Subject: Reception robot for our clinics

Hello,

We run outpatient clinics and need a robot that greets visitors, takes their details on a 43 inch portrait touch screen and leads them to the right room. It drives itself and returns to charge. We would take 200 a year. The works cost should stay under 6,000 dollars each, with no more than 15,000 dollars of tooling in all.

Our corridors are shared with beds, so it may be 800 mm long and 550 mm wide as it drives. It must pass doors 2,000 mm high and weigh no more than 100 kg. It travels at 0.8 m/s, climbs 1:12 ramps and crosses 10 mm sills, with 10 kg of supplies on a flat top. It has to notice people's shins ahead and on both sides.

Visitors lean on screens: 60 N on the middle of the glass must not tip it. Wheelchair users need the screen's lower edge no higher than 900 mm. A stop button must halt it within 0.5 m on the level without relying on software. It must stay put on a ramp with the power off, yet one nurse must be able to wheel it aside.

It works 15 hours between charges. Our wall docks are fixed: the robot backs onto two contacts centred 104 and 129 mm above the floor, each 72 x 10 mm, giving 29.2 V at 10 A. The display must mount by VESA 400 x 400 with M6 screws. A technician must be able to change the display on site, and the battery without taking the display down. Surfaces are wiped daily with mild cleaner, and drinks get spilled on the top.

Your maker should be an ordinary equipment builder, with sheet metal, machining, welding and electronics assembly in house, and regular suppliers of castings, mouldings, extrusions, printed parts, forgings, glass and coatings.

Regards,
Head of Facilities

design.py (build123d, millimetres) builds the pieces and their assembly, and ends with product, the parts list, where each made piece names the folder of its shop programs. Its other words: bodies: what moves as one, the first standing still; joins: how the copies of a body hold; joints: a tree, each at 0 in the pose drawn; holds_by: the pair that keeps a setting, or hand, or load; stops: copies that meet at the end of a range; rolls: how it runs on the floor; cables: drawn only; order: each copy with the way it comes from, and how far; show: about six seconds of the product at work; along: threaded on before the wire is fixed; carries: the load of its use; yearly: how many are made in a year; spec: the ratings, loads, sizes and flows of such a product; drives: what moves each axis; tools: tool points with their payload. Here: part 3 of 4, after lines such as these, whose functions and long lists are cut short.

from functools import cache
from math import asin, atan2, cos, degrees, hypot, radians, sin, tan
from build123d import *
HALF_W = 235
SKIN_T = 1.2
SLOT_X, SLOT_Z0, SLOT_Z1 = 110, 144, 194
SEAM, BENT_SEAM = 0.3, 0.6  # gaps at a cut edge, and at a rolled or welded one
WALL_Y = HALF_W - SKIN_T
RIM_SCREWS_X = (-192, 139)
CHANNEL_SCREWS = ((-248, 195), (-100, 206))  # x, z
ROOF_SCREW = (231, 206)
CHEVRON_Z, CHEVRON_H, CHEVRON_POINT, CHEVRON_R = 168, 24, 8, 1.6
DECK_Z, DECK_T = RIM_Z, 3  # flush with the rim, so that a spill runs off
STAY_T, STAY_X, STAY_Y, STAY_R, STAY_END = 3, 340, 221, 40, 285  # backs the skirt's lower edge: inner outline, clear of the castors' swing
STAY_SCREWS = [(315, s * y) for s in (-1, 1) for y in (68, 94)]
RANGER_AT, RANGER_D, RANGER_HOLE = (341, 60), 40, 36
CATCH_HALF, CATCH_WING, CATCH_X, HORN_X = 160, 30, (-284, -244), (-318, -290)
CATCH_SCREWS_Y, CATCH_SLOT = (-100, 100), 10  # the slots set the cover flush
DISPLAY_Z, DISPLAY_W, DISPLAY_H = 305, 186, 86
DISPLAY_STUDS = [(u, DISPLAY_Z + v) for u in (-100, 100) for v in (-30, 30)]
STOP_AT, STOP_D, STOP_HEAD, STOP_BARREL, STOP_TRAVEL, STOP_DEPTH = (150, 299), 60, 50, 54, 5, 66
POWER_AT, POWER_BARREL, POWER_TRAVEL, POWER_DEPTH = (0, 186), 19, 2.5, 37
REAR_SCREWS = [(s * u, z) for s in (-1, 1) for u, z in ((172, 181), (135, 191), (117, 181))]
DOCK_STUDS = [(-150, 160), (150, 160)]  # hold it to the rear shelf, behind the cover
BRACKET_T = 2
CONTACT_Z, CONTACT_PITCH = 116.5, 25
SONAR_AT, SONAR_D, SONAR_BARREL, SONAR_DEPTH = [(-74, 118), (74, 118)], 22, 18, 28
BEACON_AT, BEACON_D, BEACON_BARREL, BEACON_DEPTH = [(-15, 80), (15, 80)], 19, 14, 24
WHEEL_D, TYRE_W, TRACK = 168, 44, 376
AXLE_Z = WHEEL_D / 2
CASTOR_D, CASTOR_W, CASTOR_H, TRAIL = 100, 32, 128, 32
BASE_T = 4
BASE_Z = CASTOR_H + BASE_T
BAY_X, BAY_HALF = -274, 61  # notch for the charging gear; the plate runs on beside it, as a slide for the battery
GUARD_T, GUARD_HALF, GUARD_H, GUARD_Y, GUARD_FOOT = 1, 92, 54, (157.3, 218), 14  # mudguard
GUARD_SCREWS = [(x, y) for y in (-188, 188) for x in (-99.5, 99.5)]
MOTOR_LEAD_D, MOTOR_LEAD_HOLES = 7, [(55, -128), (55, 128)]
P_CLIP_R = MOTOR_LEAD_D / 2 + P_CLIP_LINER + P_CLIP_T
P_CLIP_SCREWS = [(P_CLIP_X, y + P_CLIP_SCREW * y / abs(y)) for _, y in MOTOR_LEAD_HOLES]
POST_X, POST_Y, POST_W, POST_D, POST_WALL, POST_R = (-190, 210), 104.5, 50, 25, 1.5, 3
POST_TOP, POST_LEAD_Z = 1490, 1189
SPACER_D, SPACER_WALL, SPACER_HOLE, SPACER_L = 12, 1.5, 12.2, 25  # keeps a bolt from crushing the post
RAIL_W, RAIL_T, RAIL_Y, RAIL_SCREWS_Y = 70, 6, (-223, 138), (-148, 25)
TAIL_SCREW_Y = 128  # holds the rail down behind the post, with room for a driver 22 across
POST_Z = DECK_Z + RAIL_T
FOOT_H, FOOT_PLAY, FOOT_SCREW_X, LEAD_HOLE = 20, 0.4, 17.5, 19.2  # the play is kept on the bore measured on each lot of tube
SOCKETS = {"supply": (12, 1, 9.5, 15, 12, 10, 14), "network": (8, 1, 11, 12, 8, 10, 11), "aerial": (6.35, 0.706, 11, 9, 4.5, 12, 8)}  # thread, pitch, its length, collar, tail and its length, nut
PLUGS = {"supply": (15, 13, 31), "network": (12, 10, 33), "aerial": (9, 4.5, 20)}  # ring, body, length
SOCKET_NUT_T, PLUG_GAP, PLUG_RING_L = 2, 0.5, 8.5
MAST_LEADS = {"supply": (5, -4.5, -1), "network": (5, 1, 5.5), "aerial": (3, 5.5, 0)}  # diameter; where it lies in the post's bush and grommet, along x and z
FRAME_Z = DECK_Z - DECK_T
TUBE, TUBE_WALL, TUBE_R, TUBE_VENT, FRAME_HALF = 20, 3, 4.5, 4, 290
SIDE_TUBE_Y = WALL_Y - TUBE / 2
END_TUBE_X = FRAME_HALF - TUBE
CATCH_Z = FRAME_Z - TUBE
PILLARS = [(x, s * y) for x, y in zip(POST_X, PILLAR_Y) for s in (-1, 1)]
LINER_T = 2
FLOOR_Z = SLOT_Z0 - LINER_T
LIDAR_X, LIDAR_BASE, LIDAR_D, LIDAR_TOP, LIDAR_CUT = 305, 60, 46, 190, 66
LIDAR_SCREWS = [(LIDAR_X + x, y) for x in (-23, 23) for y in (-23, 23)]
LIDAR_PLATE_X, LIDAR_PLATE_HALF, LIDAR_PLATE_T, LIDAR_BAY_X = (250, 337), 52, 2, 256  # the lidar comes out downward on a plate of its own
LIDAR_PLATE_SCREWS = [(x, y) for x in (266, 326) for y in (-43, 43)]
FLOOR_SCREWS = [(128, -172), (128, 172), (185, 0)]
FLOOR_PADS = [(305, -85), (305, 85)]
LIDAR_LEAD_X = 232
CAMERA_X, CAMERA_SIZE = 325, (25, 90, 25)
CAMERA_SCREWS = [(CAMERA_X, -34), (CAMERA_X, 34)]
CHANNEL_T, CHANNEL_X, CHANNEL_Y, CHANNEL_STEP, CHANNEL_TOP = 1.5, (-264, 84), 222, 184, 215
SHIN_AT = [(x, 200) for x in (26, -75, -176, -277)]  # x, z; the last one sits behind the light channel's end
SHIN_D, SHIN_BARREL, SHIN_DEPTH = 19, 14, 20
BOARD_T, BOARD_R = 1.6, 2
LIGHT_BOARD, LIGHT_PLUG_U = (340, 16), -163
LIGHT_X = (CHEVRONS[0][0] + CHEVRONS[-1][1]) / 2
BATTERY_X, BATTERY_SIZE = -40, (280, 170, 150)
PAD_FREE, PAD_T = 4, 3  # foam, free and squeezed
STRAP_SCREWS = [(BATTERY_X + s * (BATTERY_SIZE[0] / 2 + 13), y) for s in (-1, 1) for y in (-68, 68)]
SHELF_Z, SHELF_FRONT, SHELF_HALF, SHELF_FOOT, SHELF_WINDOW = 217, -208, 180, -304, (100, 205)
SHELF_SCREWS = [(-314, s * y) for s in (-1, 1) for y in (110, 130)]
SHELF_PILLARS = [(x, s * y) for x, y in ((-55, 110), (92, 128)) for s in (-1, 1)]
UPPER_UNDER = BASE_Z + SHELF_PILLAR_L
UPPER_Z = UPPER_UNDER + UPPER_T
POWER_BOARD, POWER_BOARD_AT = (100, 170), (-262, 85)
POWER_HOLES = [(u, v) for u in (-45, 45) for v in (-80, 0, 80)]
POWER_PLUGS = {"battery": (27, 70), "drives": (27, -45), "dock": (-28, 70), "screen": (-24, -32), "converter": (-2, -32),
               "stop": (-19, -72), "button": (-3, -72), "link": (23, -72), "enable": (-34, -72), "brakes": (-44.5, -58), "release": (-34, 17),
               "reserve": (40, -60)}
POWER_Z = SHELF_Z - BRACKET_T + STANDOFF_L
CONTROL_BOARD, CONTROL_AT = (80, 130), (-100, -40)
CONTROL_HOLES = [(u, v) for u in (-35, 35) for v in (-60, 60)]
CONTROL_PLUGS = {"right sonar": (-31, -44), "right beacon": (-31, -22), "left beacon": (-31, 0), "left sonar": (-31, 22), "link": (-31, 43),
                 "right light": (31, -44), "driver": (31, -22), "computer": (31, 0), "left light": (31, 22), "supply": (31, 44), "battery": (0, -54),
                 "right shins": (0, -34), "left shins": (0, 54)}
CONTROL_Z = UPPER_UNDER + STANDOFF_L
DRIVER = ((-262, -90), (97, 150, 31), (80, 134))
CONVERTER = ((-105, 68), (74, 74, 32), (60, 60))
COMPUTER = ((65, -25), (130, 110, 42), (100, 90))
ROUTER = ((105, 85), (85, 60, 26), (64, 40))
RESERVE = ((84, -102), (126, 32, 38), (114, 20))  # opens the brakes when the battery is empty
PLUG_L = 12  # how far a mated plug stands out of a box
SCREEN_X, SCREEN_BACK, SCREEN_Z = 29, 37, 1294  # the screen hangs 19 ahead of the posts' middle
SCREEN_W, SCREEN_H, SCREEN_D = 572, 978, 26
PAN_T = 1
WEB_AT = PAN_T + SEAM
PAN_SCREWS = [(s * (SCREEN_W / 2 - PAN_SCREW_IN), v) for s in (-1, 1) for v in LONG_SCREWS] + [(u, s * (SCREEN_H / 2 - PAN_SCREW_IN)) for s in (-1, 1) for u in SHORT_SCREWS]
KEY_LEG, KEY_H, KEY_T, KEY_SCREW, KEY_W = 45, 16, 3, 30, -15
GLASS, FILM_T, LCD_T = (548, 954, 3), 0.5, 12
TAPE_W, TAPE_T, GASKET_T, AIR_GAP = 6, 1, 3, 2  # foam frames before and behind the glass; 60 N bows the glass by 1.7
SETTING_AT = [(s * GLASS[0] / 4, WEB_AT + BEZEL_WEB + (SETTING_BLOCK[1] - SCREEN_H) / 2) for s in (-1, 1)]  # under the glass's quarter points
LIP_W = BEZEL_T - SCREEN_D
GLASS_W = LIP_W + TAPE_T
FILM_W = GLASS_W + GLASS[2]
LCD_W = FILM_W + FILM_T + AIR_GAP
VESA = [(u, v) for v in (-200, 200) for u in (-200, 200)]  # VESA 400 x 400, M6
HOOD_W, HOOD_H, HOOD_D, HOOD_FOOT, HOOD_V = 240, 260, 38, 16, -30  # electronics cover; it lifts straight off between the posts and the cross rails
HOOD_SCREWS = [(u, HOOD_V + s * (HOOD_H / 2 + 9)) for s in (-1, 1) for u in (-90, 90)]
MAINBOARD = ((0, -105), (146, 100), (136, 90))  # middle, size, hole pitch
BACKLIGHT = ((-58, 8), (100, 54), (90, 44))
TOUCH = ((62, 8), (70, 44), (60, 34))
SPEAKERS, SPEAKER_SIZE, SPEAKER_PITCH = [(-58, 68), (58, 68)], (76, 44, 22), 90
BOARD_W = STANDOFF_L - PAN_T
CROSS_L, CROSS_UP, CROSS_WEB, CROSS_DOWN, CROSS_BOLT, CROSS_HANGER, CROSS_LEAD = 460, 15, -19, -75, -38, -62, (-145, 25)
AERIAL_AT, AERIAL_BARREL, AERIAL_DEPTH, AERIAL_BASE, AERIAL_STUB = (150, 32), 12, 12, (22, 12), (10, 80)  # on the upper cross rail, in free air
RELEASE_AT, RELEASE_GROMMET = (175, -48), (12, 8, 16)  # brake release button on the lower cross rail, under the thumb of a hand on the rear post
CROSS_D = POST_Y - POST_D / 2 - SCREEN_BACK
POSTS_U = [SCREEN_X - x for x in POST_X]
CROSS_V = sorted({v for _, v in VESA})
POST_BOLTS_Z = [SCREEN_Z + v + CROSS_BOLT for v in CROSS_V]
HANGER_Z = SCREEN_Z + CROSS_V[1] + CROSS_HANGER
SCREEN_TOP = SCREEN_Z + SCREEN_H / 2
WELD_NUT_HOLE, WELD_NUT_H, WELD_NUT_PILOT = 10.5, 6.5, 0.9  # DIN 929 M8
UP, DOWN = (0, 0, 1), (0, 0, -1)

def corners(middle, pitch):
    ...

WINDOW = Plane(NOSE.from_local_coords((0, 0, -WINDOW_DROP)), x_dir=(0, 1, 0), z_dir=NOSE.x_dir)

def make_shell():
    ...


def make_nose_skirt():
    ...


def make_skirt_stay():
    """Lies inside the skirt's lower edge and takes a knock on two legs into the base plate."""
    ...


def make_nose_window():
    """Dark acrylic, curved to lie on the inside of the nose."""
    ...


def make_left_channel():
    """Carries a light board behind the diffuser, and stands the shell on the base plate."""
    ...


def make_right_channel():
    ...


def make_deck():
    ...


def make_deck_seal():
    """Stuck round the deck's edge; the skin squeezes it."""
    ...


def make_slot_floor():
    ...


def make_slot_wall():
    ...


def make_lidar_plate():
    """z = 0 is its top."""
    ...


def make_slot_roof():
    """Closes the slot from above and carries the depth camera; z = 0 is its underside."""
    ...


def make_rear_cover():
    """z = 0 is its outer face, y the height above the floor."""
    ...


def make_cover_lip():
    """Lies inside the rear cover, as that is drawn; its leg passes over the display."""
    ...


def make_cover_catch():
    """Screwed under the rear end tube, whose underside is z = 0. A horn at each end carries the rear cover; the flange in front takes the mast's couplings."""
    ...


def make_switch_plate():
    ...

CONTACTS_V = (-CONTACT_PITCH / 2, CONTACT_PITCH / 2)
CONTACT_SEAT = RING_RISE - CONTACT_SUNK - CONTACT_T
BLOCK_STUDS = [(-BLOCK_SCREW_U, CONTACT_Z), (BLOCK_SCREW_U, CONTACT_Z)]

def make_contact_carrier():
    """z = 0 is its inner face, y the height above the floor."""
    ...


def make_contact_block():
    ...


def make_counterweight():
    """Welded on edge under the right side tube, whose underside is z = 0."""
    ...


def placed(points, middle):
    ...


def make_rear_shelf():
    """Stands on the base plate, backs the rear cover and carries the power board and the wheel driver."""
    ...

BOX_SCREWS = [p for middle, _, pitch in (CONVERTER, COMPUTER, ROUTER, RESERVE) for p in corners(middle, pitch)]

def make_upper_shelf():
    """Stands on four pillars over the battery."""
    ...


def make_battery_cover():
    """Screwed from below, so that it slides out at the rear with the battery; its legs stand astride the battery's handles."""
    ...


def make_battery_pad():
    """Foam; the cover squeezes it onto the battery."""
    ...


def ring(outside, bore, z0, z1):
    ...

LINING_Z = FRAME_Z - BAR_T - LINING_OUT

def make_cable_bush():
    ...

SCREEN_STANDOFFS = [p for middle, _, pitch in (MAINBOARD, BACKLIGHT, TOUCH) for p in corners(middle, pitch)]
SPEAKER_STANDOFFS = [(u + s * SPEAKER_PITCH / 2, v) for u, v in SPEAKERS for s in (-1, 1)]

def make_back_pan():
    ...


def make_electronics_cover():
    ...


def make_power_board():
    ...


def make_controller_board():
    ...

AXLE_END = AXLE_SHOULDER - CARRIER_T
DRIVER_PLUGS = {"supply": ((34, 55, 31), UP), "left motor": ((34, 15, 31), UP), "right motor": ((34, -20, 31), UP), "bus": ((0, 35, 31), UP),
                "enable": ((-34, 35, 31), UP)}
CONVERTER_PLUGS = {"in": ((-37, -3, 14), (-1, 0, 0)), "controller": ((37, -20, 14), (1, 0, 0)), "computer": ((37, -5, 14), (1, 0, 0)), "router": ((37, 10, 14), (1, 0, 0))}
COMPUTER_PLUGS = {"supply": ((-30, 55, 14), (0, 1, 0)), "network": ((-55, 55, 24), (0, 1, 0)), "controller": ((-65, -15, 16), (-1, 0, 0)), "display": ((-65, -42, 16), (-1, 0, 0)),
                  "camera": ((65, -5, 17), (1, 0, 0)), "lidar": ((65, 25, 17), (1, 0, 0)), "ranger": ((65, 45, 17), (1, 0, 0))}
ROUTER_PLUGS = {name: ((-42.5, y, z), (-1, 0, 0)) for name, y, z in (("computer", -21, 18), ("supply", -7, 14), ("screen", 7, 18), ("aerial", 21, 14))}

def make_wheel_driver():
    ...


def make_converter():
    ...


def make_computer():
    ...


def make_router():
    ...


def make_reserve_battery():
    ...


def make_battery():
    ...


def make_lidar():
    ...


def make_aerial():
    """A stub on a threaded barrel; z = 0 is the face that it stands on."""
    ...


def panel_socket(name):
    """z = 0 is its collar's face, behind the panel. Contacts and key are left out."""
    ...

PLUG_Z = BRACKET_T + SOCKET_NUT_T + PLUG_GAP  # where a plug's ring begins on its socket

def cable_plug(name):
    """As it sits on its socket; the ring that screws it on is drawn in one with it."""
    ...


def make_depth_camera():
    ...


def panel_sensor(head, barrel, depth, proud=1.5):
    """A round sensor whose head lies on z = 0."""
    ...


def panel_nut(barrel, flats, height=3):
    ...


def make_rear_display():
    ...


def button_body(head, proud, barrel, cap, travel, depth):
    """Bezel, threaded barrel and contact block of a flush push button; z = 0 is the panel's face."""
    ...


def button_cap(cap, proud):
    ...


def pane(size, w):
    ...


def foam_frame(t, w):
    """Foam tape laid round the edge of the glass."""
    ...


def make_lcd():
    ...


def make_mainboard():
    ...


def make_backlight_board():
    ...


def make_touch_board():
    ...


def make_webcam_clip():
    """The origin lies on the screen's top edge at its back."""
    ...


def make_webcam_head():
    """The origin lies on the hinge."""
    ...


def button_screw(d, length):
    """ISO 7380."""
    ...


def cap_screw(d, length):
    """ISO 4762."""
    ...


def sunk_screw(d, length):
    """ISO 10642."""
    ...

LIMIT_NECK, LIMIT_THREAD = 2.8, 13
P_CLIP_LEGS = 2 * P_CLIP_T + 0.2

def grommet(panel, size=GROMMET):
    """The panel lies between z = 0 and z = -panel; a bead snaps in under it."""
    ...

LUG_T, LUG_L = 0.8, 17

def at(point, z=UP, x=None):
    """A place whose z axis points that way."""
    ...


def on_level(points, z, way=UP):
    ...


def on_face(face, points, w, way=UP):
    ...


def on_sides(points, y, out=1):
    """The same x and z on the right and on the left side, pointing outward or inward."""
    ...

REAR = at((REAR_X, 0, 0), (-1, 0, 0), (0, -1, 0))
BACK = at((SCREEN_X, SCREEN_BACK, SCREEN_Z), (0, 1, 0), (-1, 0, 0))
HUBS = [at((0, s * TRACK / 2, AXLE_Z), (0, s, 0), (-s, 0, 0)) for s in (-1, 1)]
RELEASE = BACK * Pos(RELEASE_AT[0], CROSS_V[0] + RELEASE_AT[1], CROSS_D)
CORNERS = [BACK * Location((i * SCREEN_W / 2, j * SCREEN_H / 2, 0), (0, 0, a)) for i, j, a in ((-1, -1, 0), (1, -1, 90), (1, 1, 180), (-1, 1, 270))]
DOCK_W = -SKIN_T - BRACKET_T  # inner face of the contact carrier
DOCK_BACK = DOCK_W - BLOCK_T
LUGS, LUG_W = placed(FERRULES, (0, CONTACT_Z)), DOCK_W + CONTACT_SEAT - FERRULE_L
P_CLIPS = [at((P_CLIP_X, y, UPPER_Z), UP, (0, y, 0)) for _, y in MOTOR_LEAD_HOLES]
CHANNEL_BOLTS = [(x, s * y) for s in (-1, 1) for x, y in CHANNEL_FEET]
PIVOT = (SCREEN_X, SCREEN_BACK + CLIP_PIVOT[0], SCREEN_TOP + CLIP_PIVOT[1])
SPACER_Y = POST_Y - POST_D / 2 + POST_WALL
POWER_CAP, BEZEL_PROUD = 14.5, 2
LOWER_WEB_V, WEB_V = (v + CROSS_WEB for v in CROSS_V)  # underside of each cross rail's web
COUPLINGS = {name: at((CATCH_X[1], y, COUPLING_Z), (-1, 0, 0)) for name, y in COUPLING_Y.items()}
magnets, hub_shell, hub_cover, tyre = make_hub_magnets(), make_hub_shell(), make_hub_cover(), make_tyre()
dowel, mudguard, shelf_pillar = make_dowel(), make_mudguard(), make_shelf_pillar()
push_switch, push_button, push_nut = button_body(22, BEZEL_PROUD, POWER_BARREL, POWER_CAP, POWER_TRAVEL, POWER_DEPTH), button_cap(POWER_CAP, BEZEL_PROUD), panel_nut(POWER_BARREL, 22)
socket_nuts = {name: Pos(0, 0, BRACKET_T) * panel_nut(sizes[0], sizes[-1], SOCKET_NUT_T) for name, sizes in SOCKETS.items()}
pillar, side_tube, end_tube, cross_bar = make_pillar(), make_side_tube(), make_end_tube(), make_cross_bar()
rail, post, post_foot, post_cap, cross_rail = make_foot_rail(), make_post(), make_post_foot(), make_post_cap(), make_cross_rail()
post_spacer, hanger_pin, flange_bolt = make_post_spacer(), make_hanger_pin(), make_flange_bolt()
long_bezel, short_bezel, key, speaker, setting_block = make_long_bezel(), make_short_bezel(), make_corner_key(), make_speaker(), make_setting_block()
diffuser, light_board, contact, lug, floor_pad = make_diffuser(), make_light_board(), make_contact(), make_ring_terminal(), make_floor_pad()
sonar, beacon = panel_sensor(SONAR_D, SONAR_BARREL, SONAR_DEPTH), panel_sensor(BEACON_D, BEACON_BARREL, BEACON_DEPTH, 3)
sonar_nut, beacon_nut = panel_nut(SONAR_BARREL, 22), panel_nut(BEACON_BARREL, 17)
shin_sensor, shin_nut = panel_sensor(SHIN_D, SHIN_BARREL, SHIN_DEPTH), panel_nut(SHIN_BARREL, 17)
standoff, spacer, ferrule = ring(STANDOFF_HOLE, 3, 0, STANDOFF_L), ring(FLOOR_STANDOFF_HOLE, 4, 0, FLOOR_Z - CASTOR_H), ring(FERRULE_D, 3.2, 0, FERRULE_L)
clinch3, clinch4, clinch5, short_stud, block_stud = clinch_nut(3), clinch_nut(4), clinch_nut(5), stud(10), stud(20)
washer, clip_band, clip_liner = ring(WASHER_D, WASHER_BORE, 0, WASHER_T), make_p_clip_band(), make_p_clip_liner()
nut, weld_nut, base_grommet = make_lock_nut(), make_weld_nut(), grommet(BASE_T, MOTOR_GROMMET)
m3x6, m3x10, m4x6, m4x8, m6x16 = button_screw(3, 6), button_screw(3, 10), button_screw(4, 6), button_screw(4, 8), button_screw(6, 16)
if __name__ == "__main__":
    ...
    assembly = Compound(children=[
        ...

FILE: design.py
        *[p * hub_shell for p in HUBS],  # Hub shell
        *[p * hub_cover for p in HUBS],  # Hub cover
        *[p * tyre for p in HUBS],  # Tyre
        *[Location((0, 0, BASE_Z), (0, 0, a)) * mudguard for a in (180, 0)],  # Mudguard
        *[p * m4x6 for p in on_level(GUARD_SCREWS, BASE_Z + GUARD_T)],  # Mudguard screw
        *[p * base_grommet for p in on_level(MOTOR_LEAD_HOLES, BASE_Z)],  # Base grommet
        *[p * pillar for p in on_level(PILLARS, BASE_Z)],  # Pillar
        *[p * flange_bolt for p in on_level(PILLARS, CASTOR_H, DOWN)],  # Pillar screw

        Pos(BATTERY_X, 0, BASE_Z) * make_battery(),  # Battery-1
        Pos(BATTERY_X, 0, BASE_Z + BATTERY_SIZE[2] + PAD_T - PAD_FREE) * make_battery_pad(),  # Battery pad-1
        Pos(BATTERY_X, 0, BASE_Z) * make_battery_cover(),  # Battery cover-1
        *[p * clinch5 for p in on_level(STRAP_SCREWS, BASE_Z + BRACKET_T)],  # Battery nut
        *[p * button_screw(5, 10) for p in on_level(STRAP_SCREWS, CASTOR_H, DOWN)],  # Battery screw
        Location() * make_rear_shelf(),  # Rear shelf-1
        *[p * clinch4 for p in on_level(SHELF_SCREWS, BASE_Z + BRACKET_T)],  # Shelf nut
        *[p * button_screw(4, 10) for p in on_level(SHELF_SCREWS, CASTOR_H, DOWN)],  # Shelf screw
        *[p * clinch3 for p in on_face(REAR, REAR_SCREWS, DOCK_W - BRACKET_T, DOWN)],  # Rear nut
        *[p * shelf_pillar for p in on_level(SHELF_PILLARS, BASE_Z)],  # Shelf pillar
        *[p * m6x16 for p in on_level(SHELF_PILLARS, CASTOR_H, DOWN) + on_level(SHELF_PILLARS, UPPER_Z)],  # Shelf pillar screw
        Pos(0, 0, UPPER_UNDER) * make_upper_shelf(),  # Upper shelf-1
        *[p * clip_band for p in P_CLIPS],  # Cable clip band
        *[p * clip_liner for p in P_CLIPS],  # Cable clip liner
        *[p * clinch5 for p in on_level(P_CLIP_SCREWS, UPPER_UNDER, DOWN)],  # Clip nut
        *[p * button_screw(5, 8) for p in on_level(P_CLIP_SCREWS, UPPER_Z + P_CLIP_LEGS)],  # Clip screw
        *[p * standoff for p in on_level(placed(POWER_HOLES, POWER_BOARD_AT), SHELF_Z - BRACKET_T) + on_level(placed(CONTROL_HOLES, CONTROL_AT), UPPER_UNDER)],  # Shelf standoff
        Pos(*POWER_BOARD_AT, POWER_Z) * make_power_board(),  # Power board-1
        Pos(*CONTROL_AT, CONTROL_Z) * make_controller_board(),  # Controller board-1
        *[p * m3x6 for p in on_level(placed(POWER_HOLES, POWER_BOARD_AT), POWER_Z + BOARD_T) + on_level(placed(CONTROL_HOLES, CONTROL_AT), CONTROL_Z + BOARD_T)],  # Board screw
        Pos(*DRIVER[0], SHELF_Z) * make_wheel_driver(),  # Wheel driver-1
        Pos(*CONVERTER[0], UPPER_Z) * make_converter(),  # Converter-1
        Pos(*COMPUTER[0], UPPER_Z) * make_computer(),  # Navigation computer-1
        Pos(*ROUTER[0], UPPER_Z) * make_router(),  # Router-1
        Pos(*RESERVE[0], UPPER_Z) * make_reserve_battery(),  # Reserve battery-1
        *[p * m4x8 for p in on_level(corners(DRIVER[0], DRIVER[2]), SHELF_Z - BRACKET_T, DOWN) + on_level(BOX_SCREWS, UPPER_UNDER, DOWN)],  # Unit screw

        Pos(LIDAR_X, 0, CASTOR_H) * make_lidar(),  # Lidar-1
        Pos(0, 0, CASTOR_H) * make_lidar_plate(),  # Lidar plate-1
        *[p * m4x8 for p in on_level(LIDAR_SCREWS + LIDAR_PLATE_SCREWS, CASTOR_H - LIDAR_PLATE_T, DOWN)],  # Lidar screw
        Pos(0, 0, FLOOR_Z) * make_slot_floor(),  # Slot floor-1
        Pos(0, 0, SLOT_Z0) * make_slot_wall(),  # Slot wall-1
        Pos(LIDAR_LEAD_X, 0, SLOT_Z0) * grommet(LINER_T),  # Floor grommet-1
        *[p * floor_pad for p in on_level(FLOOR_PADS, FLOOR_Z)],  # Floor pad
        *[p * spacer for p in on_level(FLOOR_SCREWS, CASTOR_H)],  # Floor spacer
        *[p * m4x8 for p in on_level(FLOOR_SCREWS, SLOT_Z0)],  # Floor screw
        Pos(0, 0, SLOT_Z1) * make_slot_roof(),  # Slot roof-1
        *[p * clinch3 for p in on_sides([ROOF_SCREW], WALL_Y - LINER_T, -1)],  # Roof nut
        Pos(CAMERA_X, 0, SLOT_Z1 + LINER_T) * make_depth_camera(),  # Depth camera-1
        *[p * m3x6 for p in on_level(CAMERA_SCREWS, SLOT_Z1, DOWN)],  # Camera screw

        Location() * make_shell(),  # Shell-1
        Location() * make_nose_skirt(),  # Nose skirt-1
        Location() * make_skirt_stay(),  # Skirt stay-1
        *[p * button_screw(5, 8) for p in on_level(STAY_SCREWS, CASTOR_H - STAY_T, DOWN)],  # Stay screw
        WINDOW.location * make_nose_window(),  # Nose window-1
        *[p * diffuser for p in on_sides([(LIGHT_X, CHEVRON_Z)], WALL_Y)],  # Diffuser
        Location() * make_right_channel(),  # Right light channel-1
        Location() * make_left_channel(),  # Left light channel-1
        *[p * light_board for p in on_sides([(LIGHT_X, CHEVRON_Z)], CHANNEL_Y)],  # Light board
        *[p * shin_sensor for p in on_sides(SHIN_AT, HALF_W)],  # Shin sensor
        *[p * shin_nut for p in on_sides(SHIN_AT[:-1], WALL_Y - CHANNEL_T, -1) + on_sides(SHIN_AT[-1:], WALL_Y, -1)],  # Shin sensor nut
        *[p * m3x6 for p in on_sides(CHANNEL_SCREWS, HALF_W) + on_sides([ROOF_SCREW], HALF_W) + on_sides([(x, FRAME_Z - TUBE / 2) for x in RIM_SCREWS_X], HALF_W)],  # Side screw
        *[p * clinch3 for p in on_sides(CHANNEL_SCREWS, WALL_Y - CHANNEL_T, -1)],  # Side nut
        *[p * clinch4 for p in on_level(CHANNEL_BOLTS, BASE_Z + CHANNEL_T)],  # Channel nut
        *[p * button_screw(4, 10) for p in on_level(CHANNEL_BOLTS, CASTOR_H, DOWN)],  # Channel screw
        *[Location((0, s * SIDE_TUBE_Y, FRAME_Z - TUBE / 2), (90 + 90 * s, 0, 0)) * side_tube for s in (-1, 1)],  # Side tube
        *[Location((s * END_TUBE_X, 0, FRAME_Z - TUBE / 2), (0, 0, 90)) * end_tube for s in (-1, 1)],  # End tube
        *[Pos(x, 0, FRAME_Z) * cross_bar for x in POST_X],  # Cross bar
        Pos(0, -SIDE_TUBE_Y, FRAME_Z - TUBE) * make_counterweight(),  # Counterweight-1
        *[p * sunk_screw(8, 25) for p in on_level(PILLARS, FRAME_Z)],  # Frame screw
        Pos(0, 0, CATCH_Z) * make_cover_catch(),  # Cover catch-1
        *[p * m4x8 for p in on_level([(-END_TUBE_X, y) for y in CATCH_SCREWS_Y], CATCH_Z - BRACKET_T, DOWN)],  # Catch screw
        COUPLINGS["supply"] * panel_socket("supply"),  # Supply socket-1
        COUPLINGS["supply"] * socket_nuts["supply"],  # Supply socket nut-1
        COUPLINGS["supply"] * cable_plug("supply"),  # Supply plug-1
        COUPLINGS["network"] * panel_socket("network"),  # Network socket-1
        COUPLINGS["network"] * socket_nuts["network"],  # Network socket nut-1
        COUPLINGS["network"] * cable_plug("network"),  # Network plug-1
        COUPLINGS["aerial"] * panel_socket("aerial"),  # Aerial socket-1
        COUPLINGS["aerial"] * socket_nuts["aerial"],  # Aerial socket nut-1
        COUPLINGS["aerial"] * cable_plug("aerial"),  # Aerial plug-1
        Pos(0, 0, FRAME_Z) * make_deck(),  # Deck-1
        Pos(0, 0, FRAME_Z) * make_deck_seal(),  # Deck seal-1
        Pos(*RANGER_AT, DECK_Z) * panel_sensor(RANGER_D, RANGER_HOLE - SEAM, 18, 1),  # Range sensor-1

        REAR * Pos(0, 0, DOCK_W) * make_contact_carrier(),  # Contact carrier-1
        *[p * short_stud for p in on_face(REAR, DOCK_STUDS, -SKIN_T, DOWN)],  # Carrier stud
        *[p * nut for p in on_face(REAR, DOCK_STUDS, DOCK_W - BRACKET_T, DOWN)],  # Carrier nut
        REAR * Pos(0, CONTACT_Z, DOCK_W) * make_contact_block(),  # Contact block-1
        *[REAR * Pos(0, CONTACT_Z + v, DOCK_W + CONTACT_SEAT) * contact for v in CONTACTS_V],  # Contact
        *[p * ferrule for p in on_face(REAR, LUGS, LUG_W)],  # Terminal spacer
        *[REAR * at((u, z, LUG_W), DOWN, (u, 0, 0)) * lug for u, z in LUGS],  # Ring terminal
        *[p * m3x10 for p in on_face(REAR, LUGS, LUG_W - LUG_T, DOWN) + on_face(REAR, [(-u, z) for u, z in LUGS], DOCK_BACK, DOWN)],  # Contact screw
        *[p * block_stud for p in on_face(REAR, BLOCK_STUDS, -SKIN_T, DOWN)],  # Block stud
        *[p * nut for p in on_face(REAR, BLOCK_STUDS, DOCK_BACK, DOWN)],  # Block nut
        *[p * sonar for p in on_face(REAR, SONAR_AT, -SKIN_T)],  # Ultrasonic sensor
        *[p * sonar_nut for p in on_face(REAR, SONAR_AT, DOCK_W, DOWN)],  # Ultrasonic sensor nut
        *[p * beacon for p in on_face(REAR, BEACON_AT, -SKIN_T)],  # Docking receiver
        *[p * beacon_nut for p in on_face(REAR, BEACON_AT, DOCK_W, DOWN)],  # Docking receiver nut
        REAR * make_rear_cover(),  # Rear cover-1
        REAR * make_cover_lip(),  # Cover lip-1
        *[p * button_screw(3, 8) for p in on_face(REAR, REAR_SCREWS, 0)],  # Rear screw
        REAR * Pos(0, DISPLAY_Z) * make_rear_display(),  # Rear display-1
        *[p * short_stud for p in on_face(REAR, DISPLAY_STUDS, 0, DOWN)],  # Display stud
        *[p * nut for p in on_face(REAR, DISPLAY_STUDS, -SKIN_T - 2, DOWN)],  # Display nut
        REAR * Pos(*STOP_AT) * button_body(STOP_D, BEZEL_PROUD, STOP_BARREL, STOP_HEAD, STOP_TRAVEL, STOP_DEPTH),  # Stop switch-1
        REAR * Pos(*STOP_AT) * button_cap(STOP_HEAD, BEZEL_PROUD),  # Stop button-1
        REAR * Pos(*STOP_AT) * ring(STOP_D + 4, STOP_BARREL, -SKIN_T - 5, -SKIN_T),  # Stop switch nut-1
        REAR * Pos(*POWER_AT) * make_switch_plate(),  # Switch plate-1
        REAR * Pos(*POWER_AT, SKIN_T) * push_switch,  # Power switch-1
        REAR * Pos(*POWER_AT, SKIN_T) * push_button,  # Power button-1
        REAR * at((*POWER_AT, -SKIN_T), DOWN) * push_nut,  # Power switch nut-1

        *[Pos(x, POST_Y, DECK_Z) * rail for x in POST_X],  # Foot rail
        *[p * cap_screw(8, 20) for p in on_level([(x, y) for x in POST_X for y in RAIL_SCREWS_Y], POST_Z)],  # Rail screw
        *[p * cap_screw(6, 20) for p in on_level([(x, TAIL_SCREW_Y) for x in POST_X], POST_Z)],  # Tail screw
        *[Pos(x, POST_Y, POST_Z) * post for x in POST_X],  # Post
        *[Pos(x, POST_Y, POST_Z) * post_foot for x in POST_X],  # Post foot
        Pos(POST_X[0], POST_Y, LINING_Z) * make_cable_bush(),  # Cable bush-1
        *[p * sunk_screw(6, 20) for p in on_level([(x + s * FOOT_SCREW_X, POST_Y) for x in POST_X for s in (-1, 1)], DECK_Z, DOWN)],  # Foot screw
        *[Pos(x, POST_Y, POST_TOP) * post_cap for x in POST_X],  # Post cap
        at((POST_X[0], POST_Y - POST_D / 2, POST_LEAD_Z), (0, -1, 0)) * grommet(POST_WALL),  # Post grommet-1
        *[at((x, SPACER_Y, z), (0, 1, 0)) * post_spacer for z in POST_BOLTS_Z for x in POST_X],  # Post spacer
        *[at((x, POST_Y - POST_D / 2, HANGER_Z), (0, -1, 0)) * hanger_pin for x in POST_X],  # Hanger pin
        *[at((x, SPACER_Y + SPACER_L, z), (0, 1, 0)) * button_screw(8, 40) for z in POST_BOLTS_Z for x in POST_X],  # Post bolt
        *[BACK * Pos(0, v) * cross_rail for v in CROSS_V],  # Cross rail
        *[p * weld_nut for p in on_face(BACK, [(u, v + CROSS_BOLT) for v in CROSS_V for u in POSTS_U], CROSS_D - BRACKET_T, DOWN)],  # Weld nut
        BACK * at((CROSS_LEAD[0], WEB_V, CROSS_LEAD[1]), (0, -1, 0)) * grommet(BRACKET_T),  # Rail grommet-1
        BACK * at((AERIAL_AT[0], WEB_V + BRACKET_T, AERIAL_AT[1]), (0, 1, 0)) * make_aerial(),  # Aerial-1
        BACK * at((AERIAL_AT[0], WEB_V, AERIAL_AT[1]), (0, -1, 0)) * panel_nut(AERIAL_BARREL, 17),  # Aerial nut-1
        RELEASE * push_switch,  # Release switch-1
        RELEASE * push_button,  # Release button-1
        RELEASE * at((0, 0, -BRACKET_T), DOWN) * push_nut,  # Release switch nut-1
        BACK * at((AERIAL_AT[0], LOWER_WEB_V + BRACKET_T, AERIAL_AT[1]), (0, 1, 0)) * grommet(BRACKET_T, RELEASE_GROMMET),  # Release grommet-1
        *[p * button_screw(6, 12) for p in on_face(BACK, VESA, BRACKET_T)],  # VESA screw

        *[BACK * Location((s * SCREEN_W / 2, 0, 0), (0, 0, 90 * s)) * long_bezel for s in (-1, 1)],  # Long bezel
        *[BACK * Location((0, s * SCREEN_H / 2, 0), (0, 0, 90 + 90 * s)) * short_bezel for s in (-1, 1)],  # Short bezel
        *[p * key for p in CORNERS],  # Corner key
        *[p * q * sunk_screw(3, 6) for p in CORNERS for q in (at((KEY_SCREW, WEB_AT, KEY_W), (0, -1, 0)), at((WEB_AT, KEY_SCREW, KEY_W), (-1, 0, 0)))],  # Key screw
        *[p * setting_block for p in on_face(BACK, SETTING_AT, LIP_W)],  # Setting block
        BACK * foam_frame(TAPE_T, LIP_W),  # Glass tape-1
        BACK * pane(GLASS, GLASS_W),  # Cover glass-1
        BACK * pane((*GLASS[:2], FILM_T), FILM_W),  # Touch sensor-1
        BACK * foam_frame(GASKET_T, FILM_W + FILM_T),  # LCD gasket-1
        BACK * make_lcd(),  # LCD-1
        BACK * make_back_pan(),  # Back pan-1
        *[p * m3x6 for p in on_face(BACK, PAN_SCREWS, 0)],  # Pan screw
        *[p * standoff for p in on_face(BACK, SCREEN_STANDOFFS + SPEAKER_STANDOFFS, -PAN_T)],  # Pan standoff
        *[p * clinch3 for p in on_face(BACK, HOOD_SCREWS, -PAN_T, DOWN)],  # Pan nut
        BACK * Pos(*MAINBOARD[0], BOARD_W) * make_mainboard(),  # Screen computer-1
        BACK * Pos(*BACKLIGHT[0], BOARD_W) * make_backlight_board(),  # Backlight board-1
        BACK * Pos(*TOUCH[0], BOARD_W) * make_touch_board(),  # Touch board-1
        *[p * speaker for p in on_face(BACK, SPEAKERS, BOARD_W)],  # Speaker
        *[p * m3x6 for p in on_face(BACK, SCREEN_STANDOFFS + SPEAKER_STANDOFFS, BOARD_W + BOARD_T)],  # Screen board screw
        BACK * make_electronics_cover(),  # Electronics cover-1
        *[p * m3x6 for p in on_face(BACK, HOOD_SCREWS, PAN_T)],  # Cover screw
        Pos(SCREEN_X, SCREEN_BACK, SCREEN_TOP) * make_webcam_clip(),  # Webcam clip-1
        Pos(*PIVOT) * make_webcam_head(),  # Webcam head-1
    ])


# ================================================================ product
def made(material, finish):
    return {"material": material, "finish": finish}


def unit(name, grams, finish, material="steel", threads=()):
    return {"bought": name, "grams": grams, "finish": finish, "material": material, **({"threads": list(threads)} if threads else {})}


def soft(name, grams):
    return {**unit(name, grams, "black rubber", "rubber"), "flexible": True}


def foam(name, grams):
    return {**unit(name, grams, "black foam", "foam"), "flexible": True}


def thread(d, pitch, start, end, male=False):
    return {"male": male, "d": d, "pitch": pitch, "from": list(start), "to": list(end)}


def box_threads(points, d=4, pitch=0.7, depth=8):
    return [thread(d, pitch, (x, y, 0), (x, y, depth)) for x, y in points]


def panel_unit(name, body, nut, barrel, length, grams, finish):
    """A unit with a threaded barrel and its nut."""
    return {body: unit(name, grams, finish, "ABS", [thread(barrel, 1, (0, 0, 0), (0, 0, -length), True)]),
            nut: unit(name, 3, "nickel", "brass", [thread(barrel, 1, (0, 0, 0), (0, 0, 3))])}


def coupling(name, socket, plug, grams):
    """A panel socket with its nut, and the cable plug that is screwed onto it."""
    d, pitch, length = SOCKETS[name][:3]
    along, piece = lambda z0, z1, male=False: [thread(d, pitch, (0, 0, z0), (0, 0, z1), male)], name.capitalize()
    return {f"{piece} socket": unit(socket, grams[0], "nickel", "brass", along(0, length, True)),
            f"{piece} socket nut": unit(socket, grams[1], "nickel", "brass", along(0, SOCKET_NUT_T)),
            f"{piece} plug": unit(plug, grams[2], "nickel", "brass", along(PLUG_Z, length))}


def some(piece, *numbers):
    return [f"{piece}-{n}" for n in numbers]


def run(piece, last, first=1):
    return some(piece, *range(first, last + 1))


def put(copies, way=None, travel=30):
    copies = [copies] if isinstance(copies, str) else copies
    return {"put": copies, **({"from": list(way), "travel": travel} if way else {})}


def group(name, *steps):
    return {"group": name, "steps": list(steps)}

def lead(d, finish, *points, last="chassis"):
    """A cable along straight runs, with a bend of a little over three diameters at each corner; its last point may lie on another body."""
    pts = [Vector(*p) for p in points]
    ways = [(b - a).normalized() for a, b in zip(pts, pts[1:])]
    stations = [(pts[0], ways[0])]
    for corner, before, after in zip(pts[1:], ways, ways[1:]):
        back = max(3.4 * d, 6) * tan(radians(before.get_angle(after)) / 2)
        stations += [(corner - before * back, before), (corner + after * back, after)]
    stations.append((pts[-1], ways[-1]))
    bodies = ["chassis"] * (len(stations) - 1) + [last]
    return {"d": d, "finish": finish, "through": [[body, [round(v, 2) for v in p], [round(v, 4) for v in way]] for body, (p, way) in zip(bodies, stations)]}


def socket(origin, plug, out=0):
    """The end of a box's mated plug, or a point so much further out."""
    return Vector(*origin) + Vector(*plug[0]) + Vector(*plug[1]) * (PLUG_L + out)


def driver(name, out=0):
    return socket((*DRIVER[0], SHELF_Z), DRIVER_PLUGS[name], out)


def converter(name, out=0):
    return socket((*CONVERTER[0], UPPER_Z), CONVERTER_PLUGS[name], out)


def computer(name, out=0):
    return socket((*COMPUTER[0], UPPER_Z), COMPUTER_PLUGS[name], out)


def router(name, out=0):
    return socket((*ROUTER[0], UPPER_Z), ROUTER_PLUGS[name], out)


def power(name, z=POWER_Z + BOARD_T):
    return Vector(*placed([POWER_PLUGS[name]], POWER_BOARD_AT)[0], z)


def control(name, z=CONTROL_Z + BOARD_T):
    return Vector(*placed([CONTROL_PLUGS[name]], CONTROL_AT)[0], z)


def level(point, z):
    return Vector(point.X, point.Y, z)


def rear(u, z, w):
    return (REAR * Pos(u, z, w)).position


def back(u, v, w):
    return (BACK * Pos(u, v, w)).position


def motor_lead(side, name):
    """From the driver through a clip on the upper shelf, down beside the battery and in a slack loop into the hollow axle."""
    (x, y), top, plug = MOTOR_LEAD_HOLES[side > 0], UPPER_Z + P_CLIP_R, driver(f"{name} motor")
    across = [(-170, plug.Y, top), (-170, y, top)] if side > 0 else [(-175, y, top)]
    return lead(MOTOR_LEAD_D, "black rubber", plug, level(plug, top), *across, (x, y, top), (x, y, AXLE_Z), (x, side * 40, AXLE_Z), (0, side * 40, AXLE_Z),
                (0, side * (TRACK / 2 + AXLE_END), AXLE_Z), last=f"{name} carrier")


def brake_lead(side, name):
    """The brake's pair leaves the motor's cable at its plug, for the power board."""
    start, end, z = driver(f"{name} motor") + Vector(0, -8 * side, 0), power("brakes") + Vector(0, -4 * side, 0), 278 - 3 * side
    return lead(3, "orange rubber", start, level(start, z), (end.X, start.Y, z), level(end, z), end)


def sensor_lead(u, z, depth, name, lane):
    """From a sensor in the charging plate up through the base plate's notch, under the rear shelf and past the battery's handle to the controller."""
    inward = [(-289, -u, z)] if abs(u) > BAY_HALF else []
    x, y = (-281, -46 * u / abs(u)) if inward else (-284, -u)
    return lead(3, "grey rubber", rear(u, z, -SKIN_T - depth), *inward, (x, y, z), (x, y, 170), (-196, lane, 170), (-196, lane, 330), level(control(name), 330), control(name))


def light_lead(side, name):
    y = side * (CHANNEL_Y + BOARD_T + 2.5)
    return lead(3, "white rubber", (LIGHT_X + LIGHT_PLUG_U, y, CHEVRON_Z), (-280, y, CHEVRON_Z), (-280, side * 200, CHEVRON_Z), (-280, side * 200, 342), (-150, side * 135, 350),
                level(control(name), 350), control(name))


def shin_leads(side, name):
    """From the front sensor to the controller, and from each sensor to the next."""
    y, (x, z), top = side * (HALF_W - SHIN_DEPTH), SHIN_AT[0], 341
    inner, loop = y - 12 * side, y - 8 * side
    return [lead(3, "grey rubber", (x + 2.5, y, z), (x + 2.5, inner, z), (x + 2.5, inner, top), level(control(name), top), control(name)),
            *[lead(2, "grey rubber", (a - 2.5, y, z), (a - 2.5, loop, z), (b + 2.5, loop, z), (b + 2.5, y, z)) for (a, _), (b, _) in zip(SHIN_AT, SHIN_AT[1:])]]


def button_core(side, finish):
    """From a terminal of the power switch, round the shelf's edge beside the battery's handle, to its pin on the power board."""
    u, y, top, pin = side * POWER_BARREL / 4, 75 - 2 * side, 262 - 2 * side, power("button") + Vector(1.25 * side, 0, 0)
    return lead(1.6, finish, rear(u, POWER_AT[1], SKIN_T - POWER_DEPTH), (-270, -u, POWER_AT[1]), (-201, y, POWER_AT[1]), (-201, y, top), (-250, y, top), level(pin, top), pin)


def speaker_core(side, off, finish):
    way = [(52, MAIN_EDGE, SOCKET_W), (52, MAIN_EDGE, 28), (88, -20, 28), (84, 30, 22), (84, SPEAKERS[0][1] - SPEAKER_SIZE[1] / 2, 22)]
    return lead(1.4, finish, *[back(side * u + off, v, w) for u, v, w in way])


def coupled(name, z):
    """A point on a coupling's axis, so far behind its collar."""
    return (COUPLINGS[name] * Pos(0, 0, z)).position


def mast_lead(name, finish, low, aside, w, *onward):
    """From its plug in a service loop to the rear post, up that past the lower bolt, and out through the grommet to so far behind the screen."""
    (d, off, rise), end, bolt = MAST_LEADS[name], PLUG_Z + PLUGS[name][2], POST_BOLTS_Z[0]
    x, turn = POST_X[0] + off, coupled(name, end + 20)
    post = [(x, bolt - 160), (POST_X[0] + aside, bolt - 70), (POST_X[0] + aside, bolt + 50), (x, bolt + 100), (x, POST_LEAD_Z + rise)]
    return lead(d, finish, coupled(name, end), turn, level(turn, low), (CATCH_X[1], turn.Y, low), (x, POST_Y, low), *[(px, POST_Y, z) for px, z in post],
                (x, SCREEN_BACK + w, POST_LEAD_Z + rise), *onward)


def socket_tail(name, out=0, side=0):
    return coupled(name, -SOCKETS[name][5] - out) + Vector(0, side, 0)


def jumper(d, finish, a, b):
    """An arch under the electronics cover, between two (u, v, w)."""
    return lead(d, finish, back(*a), back(*a[:2], HOOD_D - 6), back(*b[:2], HOOD_D - 6), back(*b))


PLUG_W, SOCKET_W, RIBBON_W = BOARD_W + BOARD_T + 6, BOARD_W + BOARD_T + 6, LCD_W + LCD_T + 4
MAIN_V, MAIN_EDGE = MAINBOARD[0][1], MAINBOARD[0][1] + 44
SIDES = ("right", "left")
MAST = [name.capitalize() for name in SOCKETS]
CASTOR_NAMES = ("rear right", "rear left", "front right", "front left")
HUB_FIXED = ("Hub axle", "Hub stator", "Hub winding", "Hub encoder board", "Hub brake", "Inboard bearing inner ring", "Outboard bearing inner ring")
HUB_TURNING = ("Hub shell", "Hub cover", "Hub magnet rotor", "Hub brake disc", "Tyre", "Inboard bearing outer ring", "Outboard bearing outer ring")
HUB = "servo hub motor 6.5 inch, single shaft, 24 V 350 W, 5 N m rated, 12 N m peak, Hall sensors, 1024-line encoder and spring-applied brake 5 N m, 24 V 10 W"
CASTOR = "swivel castor, top plate 100 x 85, 100 x 32 polyurethane, double ball race, 80 kg"
WEBCAM = "USB webcam 1080p 5 V with microphones, clip and friction hinge"
STOP = "flush latching push button switch, 60 mm bezel, 2 NC, 30 V 3 A"
POWER = "white panel push button switch 19 mm, latching, flush, 30 V 5 A"
RELEASE_SWITCH = "stainless panel push button switch 19 mm, momentary, flush, 30 V 5 A"
P_CLIP = "P-clip 7 mm, band 12 wide, rubber-lined steel, M5"
WELD_NUT = unit("weld nut DIN 929 M8", 5, "dark grey paint", "mild steel", [thread(8, 1.25, (0, 0, -WELD_NUT_PILOT), (0, 0, WELD_NUT_H))])
WHITE, BLACK, ZINC = "#ececee paint", "#141414 paint", "zinc steel"
BACKWARD, FORWARD, RIGHT, LEFT = (-1, 0, 0), (1, 0, 0), (0, -1, 0), (0, 1, 0)

MADE = {
    "Base plate": made("mild steel S235", "dark grey paint"),
    "Pivot block": made("aluminium 6061-T6", "anodised aluminium"),
    "Rocker shaft": made("stainless steel 304", "ground steel"),
    "Wheel carrier": made("aluminium 6061-T6", "anodised aluminium"),
    "Castor arm": made("structural steel S355", ZINC),
    "Mudguard": made("steel DC01", ZINC),
    "Axle clamp": made("structural steel S355", ZINC),
    "Pillar": made("aluminium 6061-T6", "anodised aluminium"),
    "Shelf pillar": made("aluminium 6061-T6", "plain aluminium"),
    "Battery pad": made("foam", "black foam"),
    "Battery cover": made("steel DC01", ZINC),
    "Rear shelf": made("steel DC01", ZINC),
    "Upper shelf": made("aluminium 5052-H32", "plain aluminium"),
    "Power board": made("FR4", "green"),
    "Controller board": made("FR4", "green"),
    "Light board": made("FR4", "white"),
    "Lidar plate": made("steel DC01", ZINC),
    "Slot floor": made("aluminium 5052-H32", "#c3c6d8 paint"),
    "Slot wall": made("aluminium 5052-H32", "#c3c6d8 paint"),
    "Slot roof": made("aluminium 5052-H32", "#c3c6d8 paint"),
    "Shell": made("steel DC01", WHITE),
    "Nose skirt": made("steel DC01", WHITE),
    "Skirt stay": made("mild steel S235", "dark grey paint"),
    "Nose window": made("acrylic", "#15171a plastic"),
    "Diffuser": made("acrylic", "#1ef5f5 plastic"),
    "Right light channel": made("steel DC01", ZINC),
    "Left light channel": made("steel DC01", ZINC),
    "Side tube": made("mild steel S235", "dark grey paint"),
    "End tube": made("mild steel S235", "dark grey paint"),
    "Cross bar": made("mild steel S235", "dark grey paint"),
    "Counterweight": made("mild steel S235", "dark grey paint"),
    "Deck": made("aluminium 5052-H32", "#262626 paint"),
    "Contact carrier": made("steel DC01", "#5c5c5e paint"),
    "Contact block": made("acetal (POM)", "#d6d6dc plastic"),
    "Contact": made("brass C360", "dark nickel"),
    "Rear cover": made("steel DC01", WHITE),
    "Cover lip": made("steel DC01", WHITE),
    "Cover catch": made("steel DC01", ZINC),
    "Switch plate": made("steel DC01", WHITE),
    "Foot rail": made("stainless steel 304", "polished stainless steel"),
    "Post": made("mild steel S235", BLACK),
    "Post foot": made("mild steel S235", BLACK),
    "Hanger pin": made("mild steel S235", BLACK),
    "Cable bush": made("PVC", "grey plastic"),
    "Post spacer": made("stainless steel 304", "stainless steel"),
    "Cross rail": made("steel DC01", BLACK),
    "Long bezel": made("aluminium 6063-T6", "black anodised aluminium"),
    "Short bezel": made("aluminium 6063-T6", "black anodised aluminium"),
    "Corner key": made("steel DC01", ZINC),
    "Back pan": made("aluminium 5052-H32", WHITE),
    "Electronics cover": made("aluminium 5052-H32", WHITE),
}

# Castor, pivot, shaft, arm, limit, clamp, pillar, frame, rail, foot and post screws go in with medium-strength threadlocker, which is not drawn
STANDARD = {
    "Castor screw": "ISO7380 M8x16", "Pivot screw": "ISO7380 M6x16", "Clamp screw": "ISO4762 M6x25", "Pivot dowel": "ISO2338 5x12",
    "Shaft screw": "ISO4026 M6x6", "Arm screw": "ISO7380 M8x20", "Arm dowel": "ISO2338 5x12", "Shelf pillar screw": "ISO7380 M6x16",
    "Battery screw": "ISO7380 M5x10", "Battery nut": "CLINCH M5", "Shelf screw": "ISO7380 M4x10", "Shelf nut": "CLINCH M4",
    "Shelf standoff": "STANDOFF M3x10", "Board screw": "ISO7380 M3x6", "Clip screw": "ISO7380 M5x8", "Clip nut": "CLINCH M5",
    "Unit screw": "ISO7380 M4x8", "Lidar screw": "ISO7380 M4x8", "Floor pad": "FOOT 20x10", "Floor screw": "ISO7380 M4x8",
    "Roof nut": "CLINCH M3", "Camera screw": "ISO7380 M3x6", "Side screw": "ISO7380 M3x6", "Side nut": "CLINCH M3",
    "Channel screw": "ISO7380 M4x10", "Channel nut": "CLINCH M4", "Frame screw": "ISO10642 M8x25", "Contact screw": "ISO7380 M3x10",
    "Block stud": "STUD M3x20", "Block nut": "ISO10511 M3", "Rear screw": "ISO7380 M3x8", "Rear nut": "CLINCH M3",
    "Display stud": "STUD M3x10", "Display nut": "ISO10511 M3", "Rail screw": "ISO4762 M8x20", "Tail screw": "ISO4762 M6x20",
    "Foot screw": "ISO10642 M6x20", "Post bolt": "ISO7380 M8x40", "VESA screw": "ISO7380 M6x12", "Key screw": "ISO10642 M3x6",
    "Pan screw": "ISO7380 M3x6", "Pan standoff": "STANDOFF M3x10", "Pan nut": "CLINCH M3", "Screen board screw": "ISO7380 M3x6",
    "Cover screw": "ISO7380 M3x6", "Catch screw": "ISO7380 M4x8", "Mudguard screw": "ISO7380 M4x6", "Stay screw": "ISO7380 M5x8",
    "Floor spacer": "STANDOFF M4x14", "Carrier stud": "STUD M3x10", "Carrier nut": "ISO10511 M3",
}
SEEN = {"Side screw": "stainless steel", "Rail screw": "polished stainless steel", "Rear screw": WHITE, "Display stud": WHITE, "Block stud": "#5c5c5e paint",
        "Tail screw": "polished stainless steel", "Floor pad": "black rubber"}

UNITS = {
    "Castor plate": unit(CASTOR, 240, ZINC),
    "Castor fork": unit(CASTOR, 240, "#77787a paint"),
    "Castor wheel": unit(CASTOR, 100, "#d2d3d4 plastic", "PA6"),
    "Castor tread": unit(CASTOR, 90, "#58595b rubber", "polyurethane"),
    "Hub axle": unit(HUB, 260, "steel"),
    "Hub stator": unit(HUB, 720, "dark steel"),
    "Hub winding": unit(HUB, 380, "copper", "copper"),
    "Hub encoder board": unit(HUB, 10, "green plastic", "FR4"),
    "Hub brake": unit(HUB, 480, "blackened steel"),
    "Hub brake disc": unit(HUB, 45, "brown plastic", "friction lining"),
    "Inboard bearing inner ring": unit(HUB, 14, "steel"),
    "Inboard bearing outer ring": unit(HUB, 25, "steel"),
    "Outboard bearing inner ring": unit(HUB, 10, "steel"),
    "Outboard bearing outer ring": unit(HUB, 20, "steel"),
    "Hub magnet rotor": unit(HUB, 210, "nickel", "neodymium"),
    "Hub shell": unit(HUB, 850, "#38383a paint", "aluminium"),
    "Hub cover": unit(HUB, 130, "#38383a paint", "aluminium"),
    "Tyre": unit(HUB, 420, "#2e2e2e rubber", "rubber"),
    "Bush": unit("flanged composite bush 16 x 18 x 17, flange 24", 8.3, "tin-plated steel", "mild steel strip with sintered bronze and PTFE lining"),
    "Limit screw": unit("shoulder screw 10 x 30, M8, ISO 7379, 12.9", 32.7, "blackened steel", "alloy steel 12.9", [thread(8, 1.25, (0, 0, -LIMIT_NECK), (0, 0, -LIMIT_THREAD), True)]),
    "Pillar screw": unit("hex flange bolt M8 x 20, class 8.8, zinc plated, DIN 6921", 17.1, ZINC, "steel, class 8.8", [thread(8, 1.25, (0, 0, -2.5), (0, 0, -20), True)]),
    "Stop ring": soft("rubber washer NBR 9.5 x 30 x 4", 3.2),
    "Castor nut": WELD_NUT,
    "Limit washer": unit("large or penny washer ISO7093 M10, 30 x 2.5, zinc steel", 12.2, ZINC),
    "Cable clip band": unit(P_CLIP, 4.7, ZINC),
    "Cable clip liner": soft(P_CLIP, 0.8),
    "Base grommet": soft(f"push-in rubber cable grommet, 35 hole, 28 bore, {BASE_T} mm plate", 5),
    **{name: soft(f"push-in rubber cable grommet, 25 hole, 19 bore, {panel} mm plate", 2.5) for name, panel in (("Floor grommet", LINER_T), ("Rail grommet", BRACKET_T), ("Post grommet", POST_WALL))},
    "Release grommet": soft("rubber grommet for a 12 mm hole, 12 x 8, 2 mm panel", 0.8),
    "Deck seal": foam("self-adhesive closed-cell EPDM sponge strip 3 x 3", 4),
    "Setting block": unit("self-adhesive glazing setting block 50 x 8 x 5, EPDM 80 Shore A", 2.4, "black rubber", "rubber EPDM"),
    "Glass tape": foam("double-sided acrylic foam tape 6 x 1", 14),
    "LCD gasket": foam("self-adhesive polyurethane foam tape 6 x 3", 12),
    "Battery": unit("LiFePO4 battery pack 25.6 V 60 Ah, 30 A, with two handles, thermistor and protection board with coulomb counter and RS485", 13000, "#2b4a7a plastic", "ABS"),
    "Wheel driver": unit("dual-channel servo driver for hub motors, 20 to 48 V, 15 A rated, 30 A peak, RS485 and enable input", 430, "black anodised aluminium", "aluminium",
                         box_threads(corners((0, 0), DRIVER[2]))),
    "Converter": unit("DC-DC converter 24 V (18 to 36) to 12 V 5 A", 260, "plain aluminium", "aluminium", box_threads(corners((0, 0), CONVERTER[2]))),
    "Navigation computer": unit("fanless navigation computer with inertial sensor, 12 V 15 W", 850, "dark grey anodised aluminium", "aluminium", box_threads(corners((0, 0), COMPUTER[2]))),
    "Router": unit("Wi-Fi router, 2 Ethernet ports, SMA antenna socket, 12 V 3 W", 170, "#30343a paint", "steel", box_threads(corners((0, 0), ROUTER[2]))),
    "Reserve battery": unit("LiFePO4 battery pack 25.6 V 0.6 Ah, 2 A, cased, with protection board", 230, "#2b4a7a plastic", "ABS", box_threads(corners((0, 0), RESERVE[2]))),
    "Lidar": unit("2D time-of-flight lidar sensor, 270 degrees, 20 m, USB 5 V 2 W", 170, "#3c3c40 plastic", "PC", box_threads(placed(LIDAR_SCREWS, (-LIDAR_X, 0)))),
    "Depth camera": unit("stereo depth camera, USB 5 V 2 W", 75, "dark grey anodised aluminium", "aluminium", box_threads(placed(CAMERA_SCREWS, (-CAMERA_X, 0)), 3, 0.5, 6)),
    "Range sensor": unit("upward time-of-flight range sensor with adhesive flange, USB 5 V 0.5 W", 25, "#8a8a8c plastic", "PC"),
    **panel_unit("Wi-Fi antenna 2.4 and 5 GHz, 3 dBi, M12 through-hole stub with coaxial lead", "Aerial", "Aerial nut", AERIAL_BARREL, AERIAL_DEPTH, 25, "black plastic"),
    **coupling("supply", "GX12 panel socket, reversed, 4 female contacts, 125 V, 5 A", "GX12 cable plug, reversed, 4 pins, 5 mm cable, 125 V, 5 A", (6.2, 1, 12.6)),
    **coupling("network", "M8 D-coded panel socket, rear mount, 4 contacts, 100 Mbit Ethernet", "M8 D-coded cable plug, straight, 4 contacts, 100 Mbit Ethernet", (5, 0.8, 9)),
    **coupling("aerial", "SMA bulkhead socket, 50 ohm", "SMA cable plug, 50 ohm", (3.5, 0.4, 3)),
    "Terminal spacer": unit("brass round spacer M3 x 6, plain, outside 6", 1, "nickel", "brass"),
    "Ring terminal": unit("crimp ring terminal M3, 1.5-2.5 mm2", 0.8, "tin", "copper, tinned"),
    **panel_unit("ultrasonic sensor M18, 5 V 0.1 W", "Ultrasonic sensor", "Ultrasonic sensor nut", SONAR_BARREL, SONAR_DEPTH, 18, "#dcdce0 plastic"),
    **panel_unit("infrared docking receiver sensor M14, 5 V 0.05 W", "Docking receiver", "Docking receiver nut", BEACON_BARREL, BEACON_DEPTH, 9, "#202022 plastic"),
    **panel_unit("infrared time-of-flight distance sensor M14, 45 degrees, 1 m, 5 V 0.1 W, with bus", "Shin sensor", "Shin sensor nut", SHIN_BARREL, SHIN_DEPTH, 9, "#202022 plastic"),
    "Rear display": unit("bar-type service display 7.8 inch, USB 5 V 2 W", 260, "#6e6e70 plastic", "glass"),
    "Stop switch": unit(STOP, 120, "#b4b4b6 plastic", "PA6", [thread(STOP_BARREL, 1.5, (0, 0, 0), (0, 0, -16), True)]),
    "Stop button": unit(STOP, 12, "#b4b4b6 plastic", "PA6"),
    "Stop switch nut": unit(STOP, 8, "black plastic", "PA6", [thread(STOP_BARREL, 1.5, (0, 0, -SKIN_T), (0, 0, -SKIN_T - 5))]),
    **panel_unit(POWER, "Power switch", "Power switch nut", POWER_BARREL, 16, 22, "#e4e4e6 plastic"),
    "Power button": unit(POWER, 3, "#e4e4e6 plastic", "ABS"),
    **panel_unit(RELEASE_SWITCH, "Release switch", "Release switch nut", POWER_BARREL, 16, 22, "stainless steel"),
    "Release button": unit(RELEASE_SWITCH, 3, "stainless steel"),
    "Post cap": unit("tube end plug or cap, plug for tube 50 x 25 x 1-2.5", 8, "black plastic", "polyethylene"),
    "Weld nut": {**WELD_NUT, "finish": BLACK},
    "Cover glass": unit("tempered cover glass 954 x 548 x 3", 3900, "clear", "glass"),
    "Touch sensor": unit("projected capacitive touch film, 43 inch, 20 points", 330, "clear", "PET"),
    "LCD": unit("LCD module 43 inch 1920 x 1080 with LED backlight, 40 W", 6500, "#aed3ca plastic", "steel", [thread(6, 1, (u, v, -PAN_T), (u, v, -PAN_T - 12)) for u, v in VESA]),
    "Screen computer": unit("ARM signage computer board, 8 GB, 24 V (18 to 32) 8 W, with audio amplifier", 160, "green plastic", "FR4"),
    "Backlight board": unit("LED backlight driver board 24 V (18 to 32) 45 W", 55, "#c9b27a plastic", "FR4"),
    "Touch board": unit("touch controller board, USB 5 V 1 W", 20, "blue plastic", "FR4"),
    "Speaker": unit("boxed loudspeaker 8 ohm 5 W", 60, "black plastic", "ABS"),
    "Webcam clip": unit(WEBCAM, 45, "#2a2a2c plastic", "ABS"),
    "Webcam head": unit(WEBCAM, 95, "#2a2a2c plastic", "ABS"),
}

product = {
    "name": "Mobile screen reception robot",
    "yearly": 200,
    "pieces": {**{name: {"folder": name.lower().replace(" ", "_"), **entry} for name, entry in MADE.items()},
               **{name: {"bought": size, "finish": SEEN.get(name, ZINC)} for name, size in STANDARD.items()}, **UNITS},
    "bodies": {
        "chassis": ["Base plate-1"],
        **{f"{side} carrier": [*[f"{piece}-{n}" for piece in ("Wheel carrier", "Axle clamp", "Castor arm", "Arm dowel", "Castor plate", "Limit screw", "Limit washer", *HUB_FIXED)],
                               *run("Clamp screw", 4 * n, 4 * n - 3), *run("Castor screw", 4 * n, 4 * n - 3), *run("Bush", 2 * n, 2 * n - 1), *run("Arm screw", 2 * n, 2 * n - 1),
                               *some("Stop ring", n, n + 2)] for n, side in enumerate(SIDES, 1)},
        **{f"{side} wheel": [f"{piece}-{n}" for piece in HUB_TURNING] for n, side in enumerate(SIDES, 1)},
        **{f"{name} fork": [f"Castor fork-{n}"] for n, name in enumerate(CASTOR_NAMES, 1)},
        **{f"{name} castor wheel": [f"Castor wheel-{n}", f"Castor tread-{n}"] for n, name in enumerate(CASTOR_NAMES, 1)},
        "webcam": ["Webcam head-1"],
        "stop button": ["Stop button-1"],
        "power button": ["Power button-1"],
        "release button": ["Release button-1"],
    },
    "joins": [
        ["Pivot dowel-1", "Pivot block-1", "press"], ["Pivot dowel-2", "Pivot block-4", "press"],
        *[[f"Arm dowel-{n}", f"Wheel carrier-{n}", "press"] for n in (1, 2)],
        *[[f"Bush-{n}", f"Wheel carrier-{(n + 1) // 2}", "press"] for n in range(1, 5)],  # sold oversize; the bore sizes them
        *[[standoff, "Base plate-1", "press"] for standoff in run("Floor spacer", 3)],
        *[[f"Stop ring-{n}", f"Limit screw-{(n - 1) % 2 + 1}", "press"] for n in range(1, 5)],
        *[[f"Base grommet-{n}", "Base plate-1", "snap"] for n in (1, 2)],
        *[[nut, "Base plate-1", "weld"] for nut in run("Castor nut", 8)],  # projection welds
        ["Battery pad-1", "Battery cover-1", "glue"],
        *[[nut, "Battery cover-1", "press"] for nut in run("Battery nut", 4)],
        *[[nut, "Rear shelf-1", "press"] for nut in run("Shelf nut", 4) + run("Rear nut", 6)],
        *[[nut, "Upper shelf-1", "press"] for nut in run("Clip nut", 2)],
        *[[f"{nut}-{n}", f"{SIDES[n > 2].capitalize()} light channel-1", "press"] for nut in ("Side nut", "Channel nut") for n in range(1, 5)],
        *[[pin, "Contact carrier-1", "press"] for pin in run("Block stud", 2) + run("Carrier stud", 2)],
        ["Floor grommet-1", "Slot floor-1", "snap"],
        *[[f"Shelf standoff-{n}", "Rear shelf-1" if n <= len(POWER_HOLES) else "Upper shelf-1", "press"] for n in range(1, 11)],
        ["Slot wall-1", "Slot floor-1", "weld"],  # TIG stitches on the hidden side
        *[[pad, "Slot floor-1", "glue"] for pad in run("Floor pad", 2)],
        *[[nut, "Slot roof-1", "press"] for nut in run("Roof nut", 2)],
        ["Nose skirt-1", "Shell-1", "weld"],  # a short TIG butt seam at each side, ground flush
        ["Nose window-1", "Shell-1", "glue"],
        *[[diffuser, "Shell-1", "glue"] for diffuser in run("Diffuser", 2)],  # flexible adhesive
        ["Light board-1", "Right light channel-1", "glue"], ["Light board-2", "Left light channel-1", "glue"],  # insulating tape, drawn without thickness
        *[[member, tube, "weld"] for member in run("End tube", 2) + run("Cross bar", 2) for tube in run("Side tube", 2)],  # MIG
        ["Counterweight-1", "Side tube-1", "weld"],  # MIG, three stitches 25 long on each face, in opposite pairs
        ["Range sensor-1", "Deck-1", "glue"],
        ["Deck seal-1", "Deck-1", "glue"],
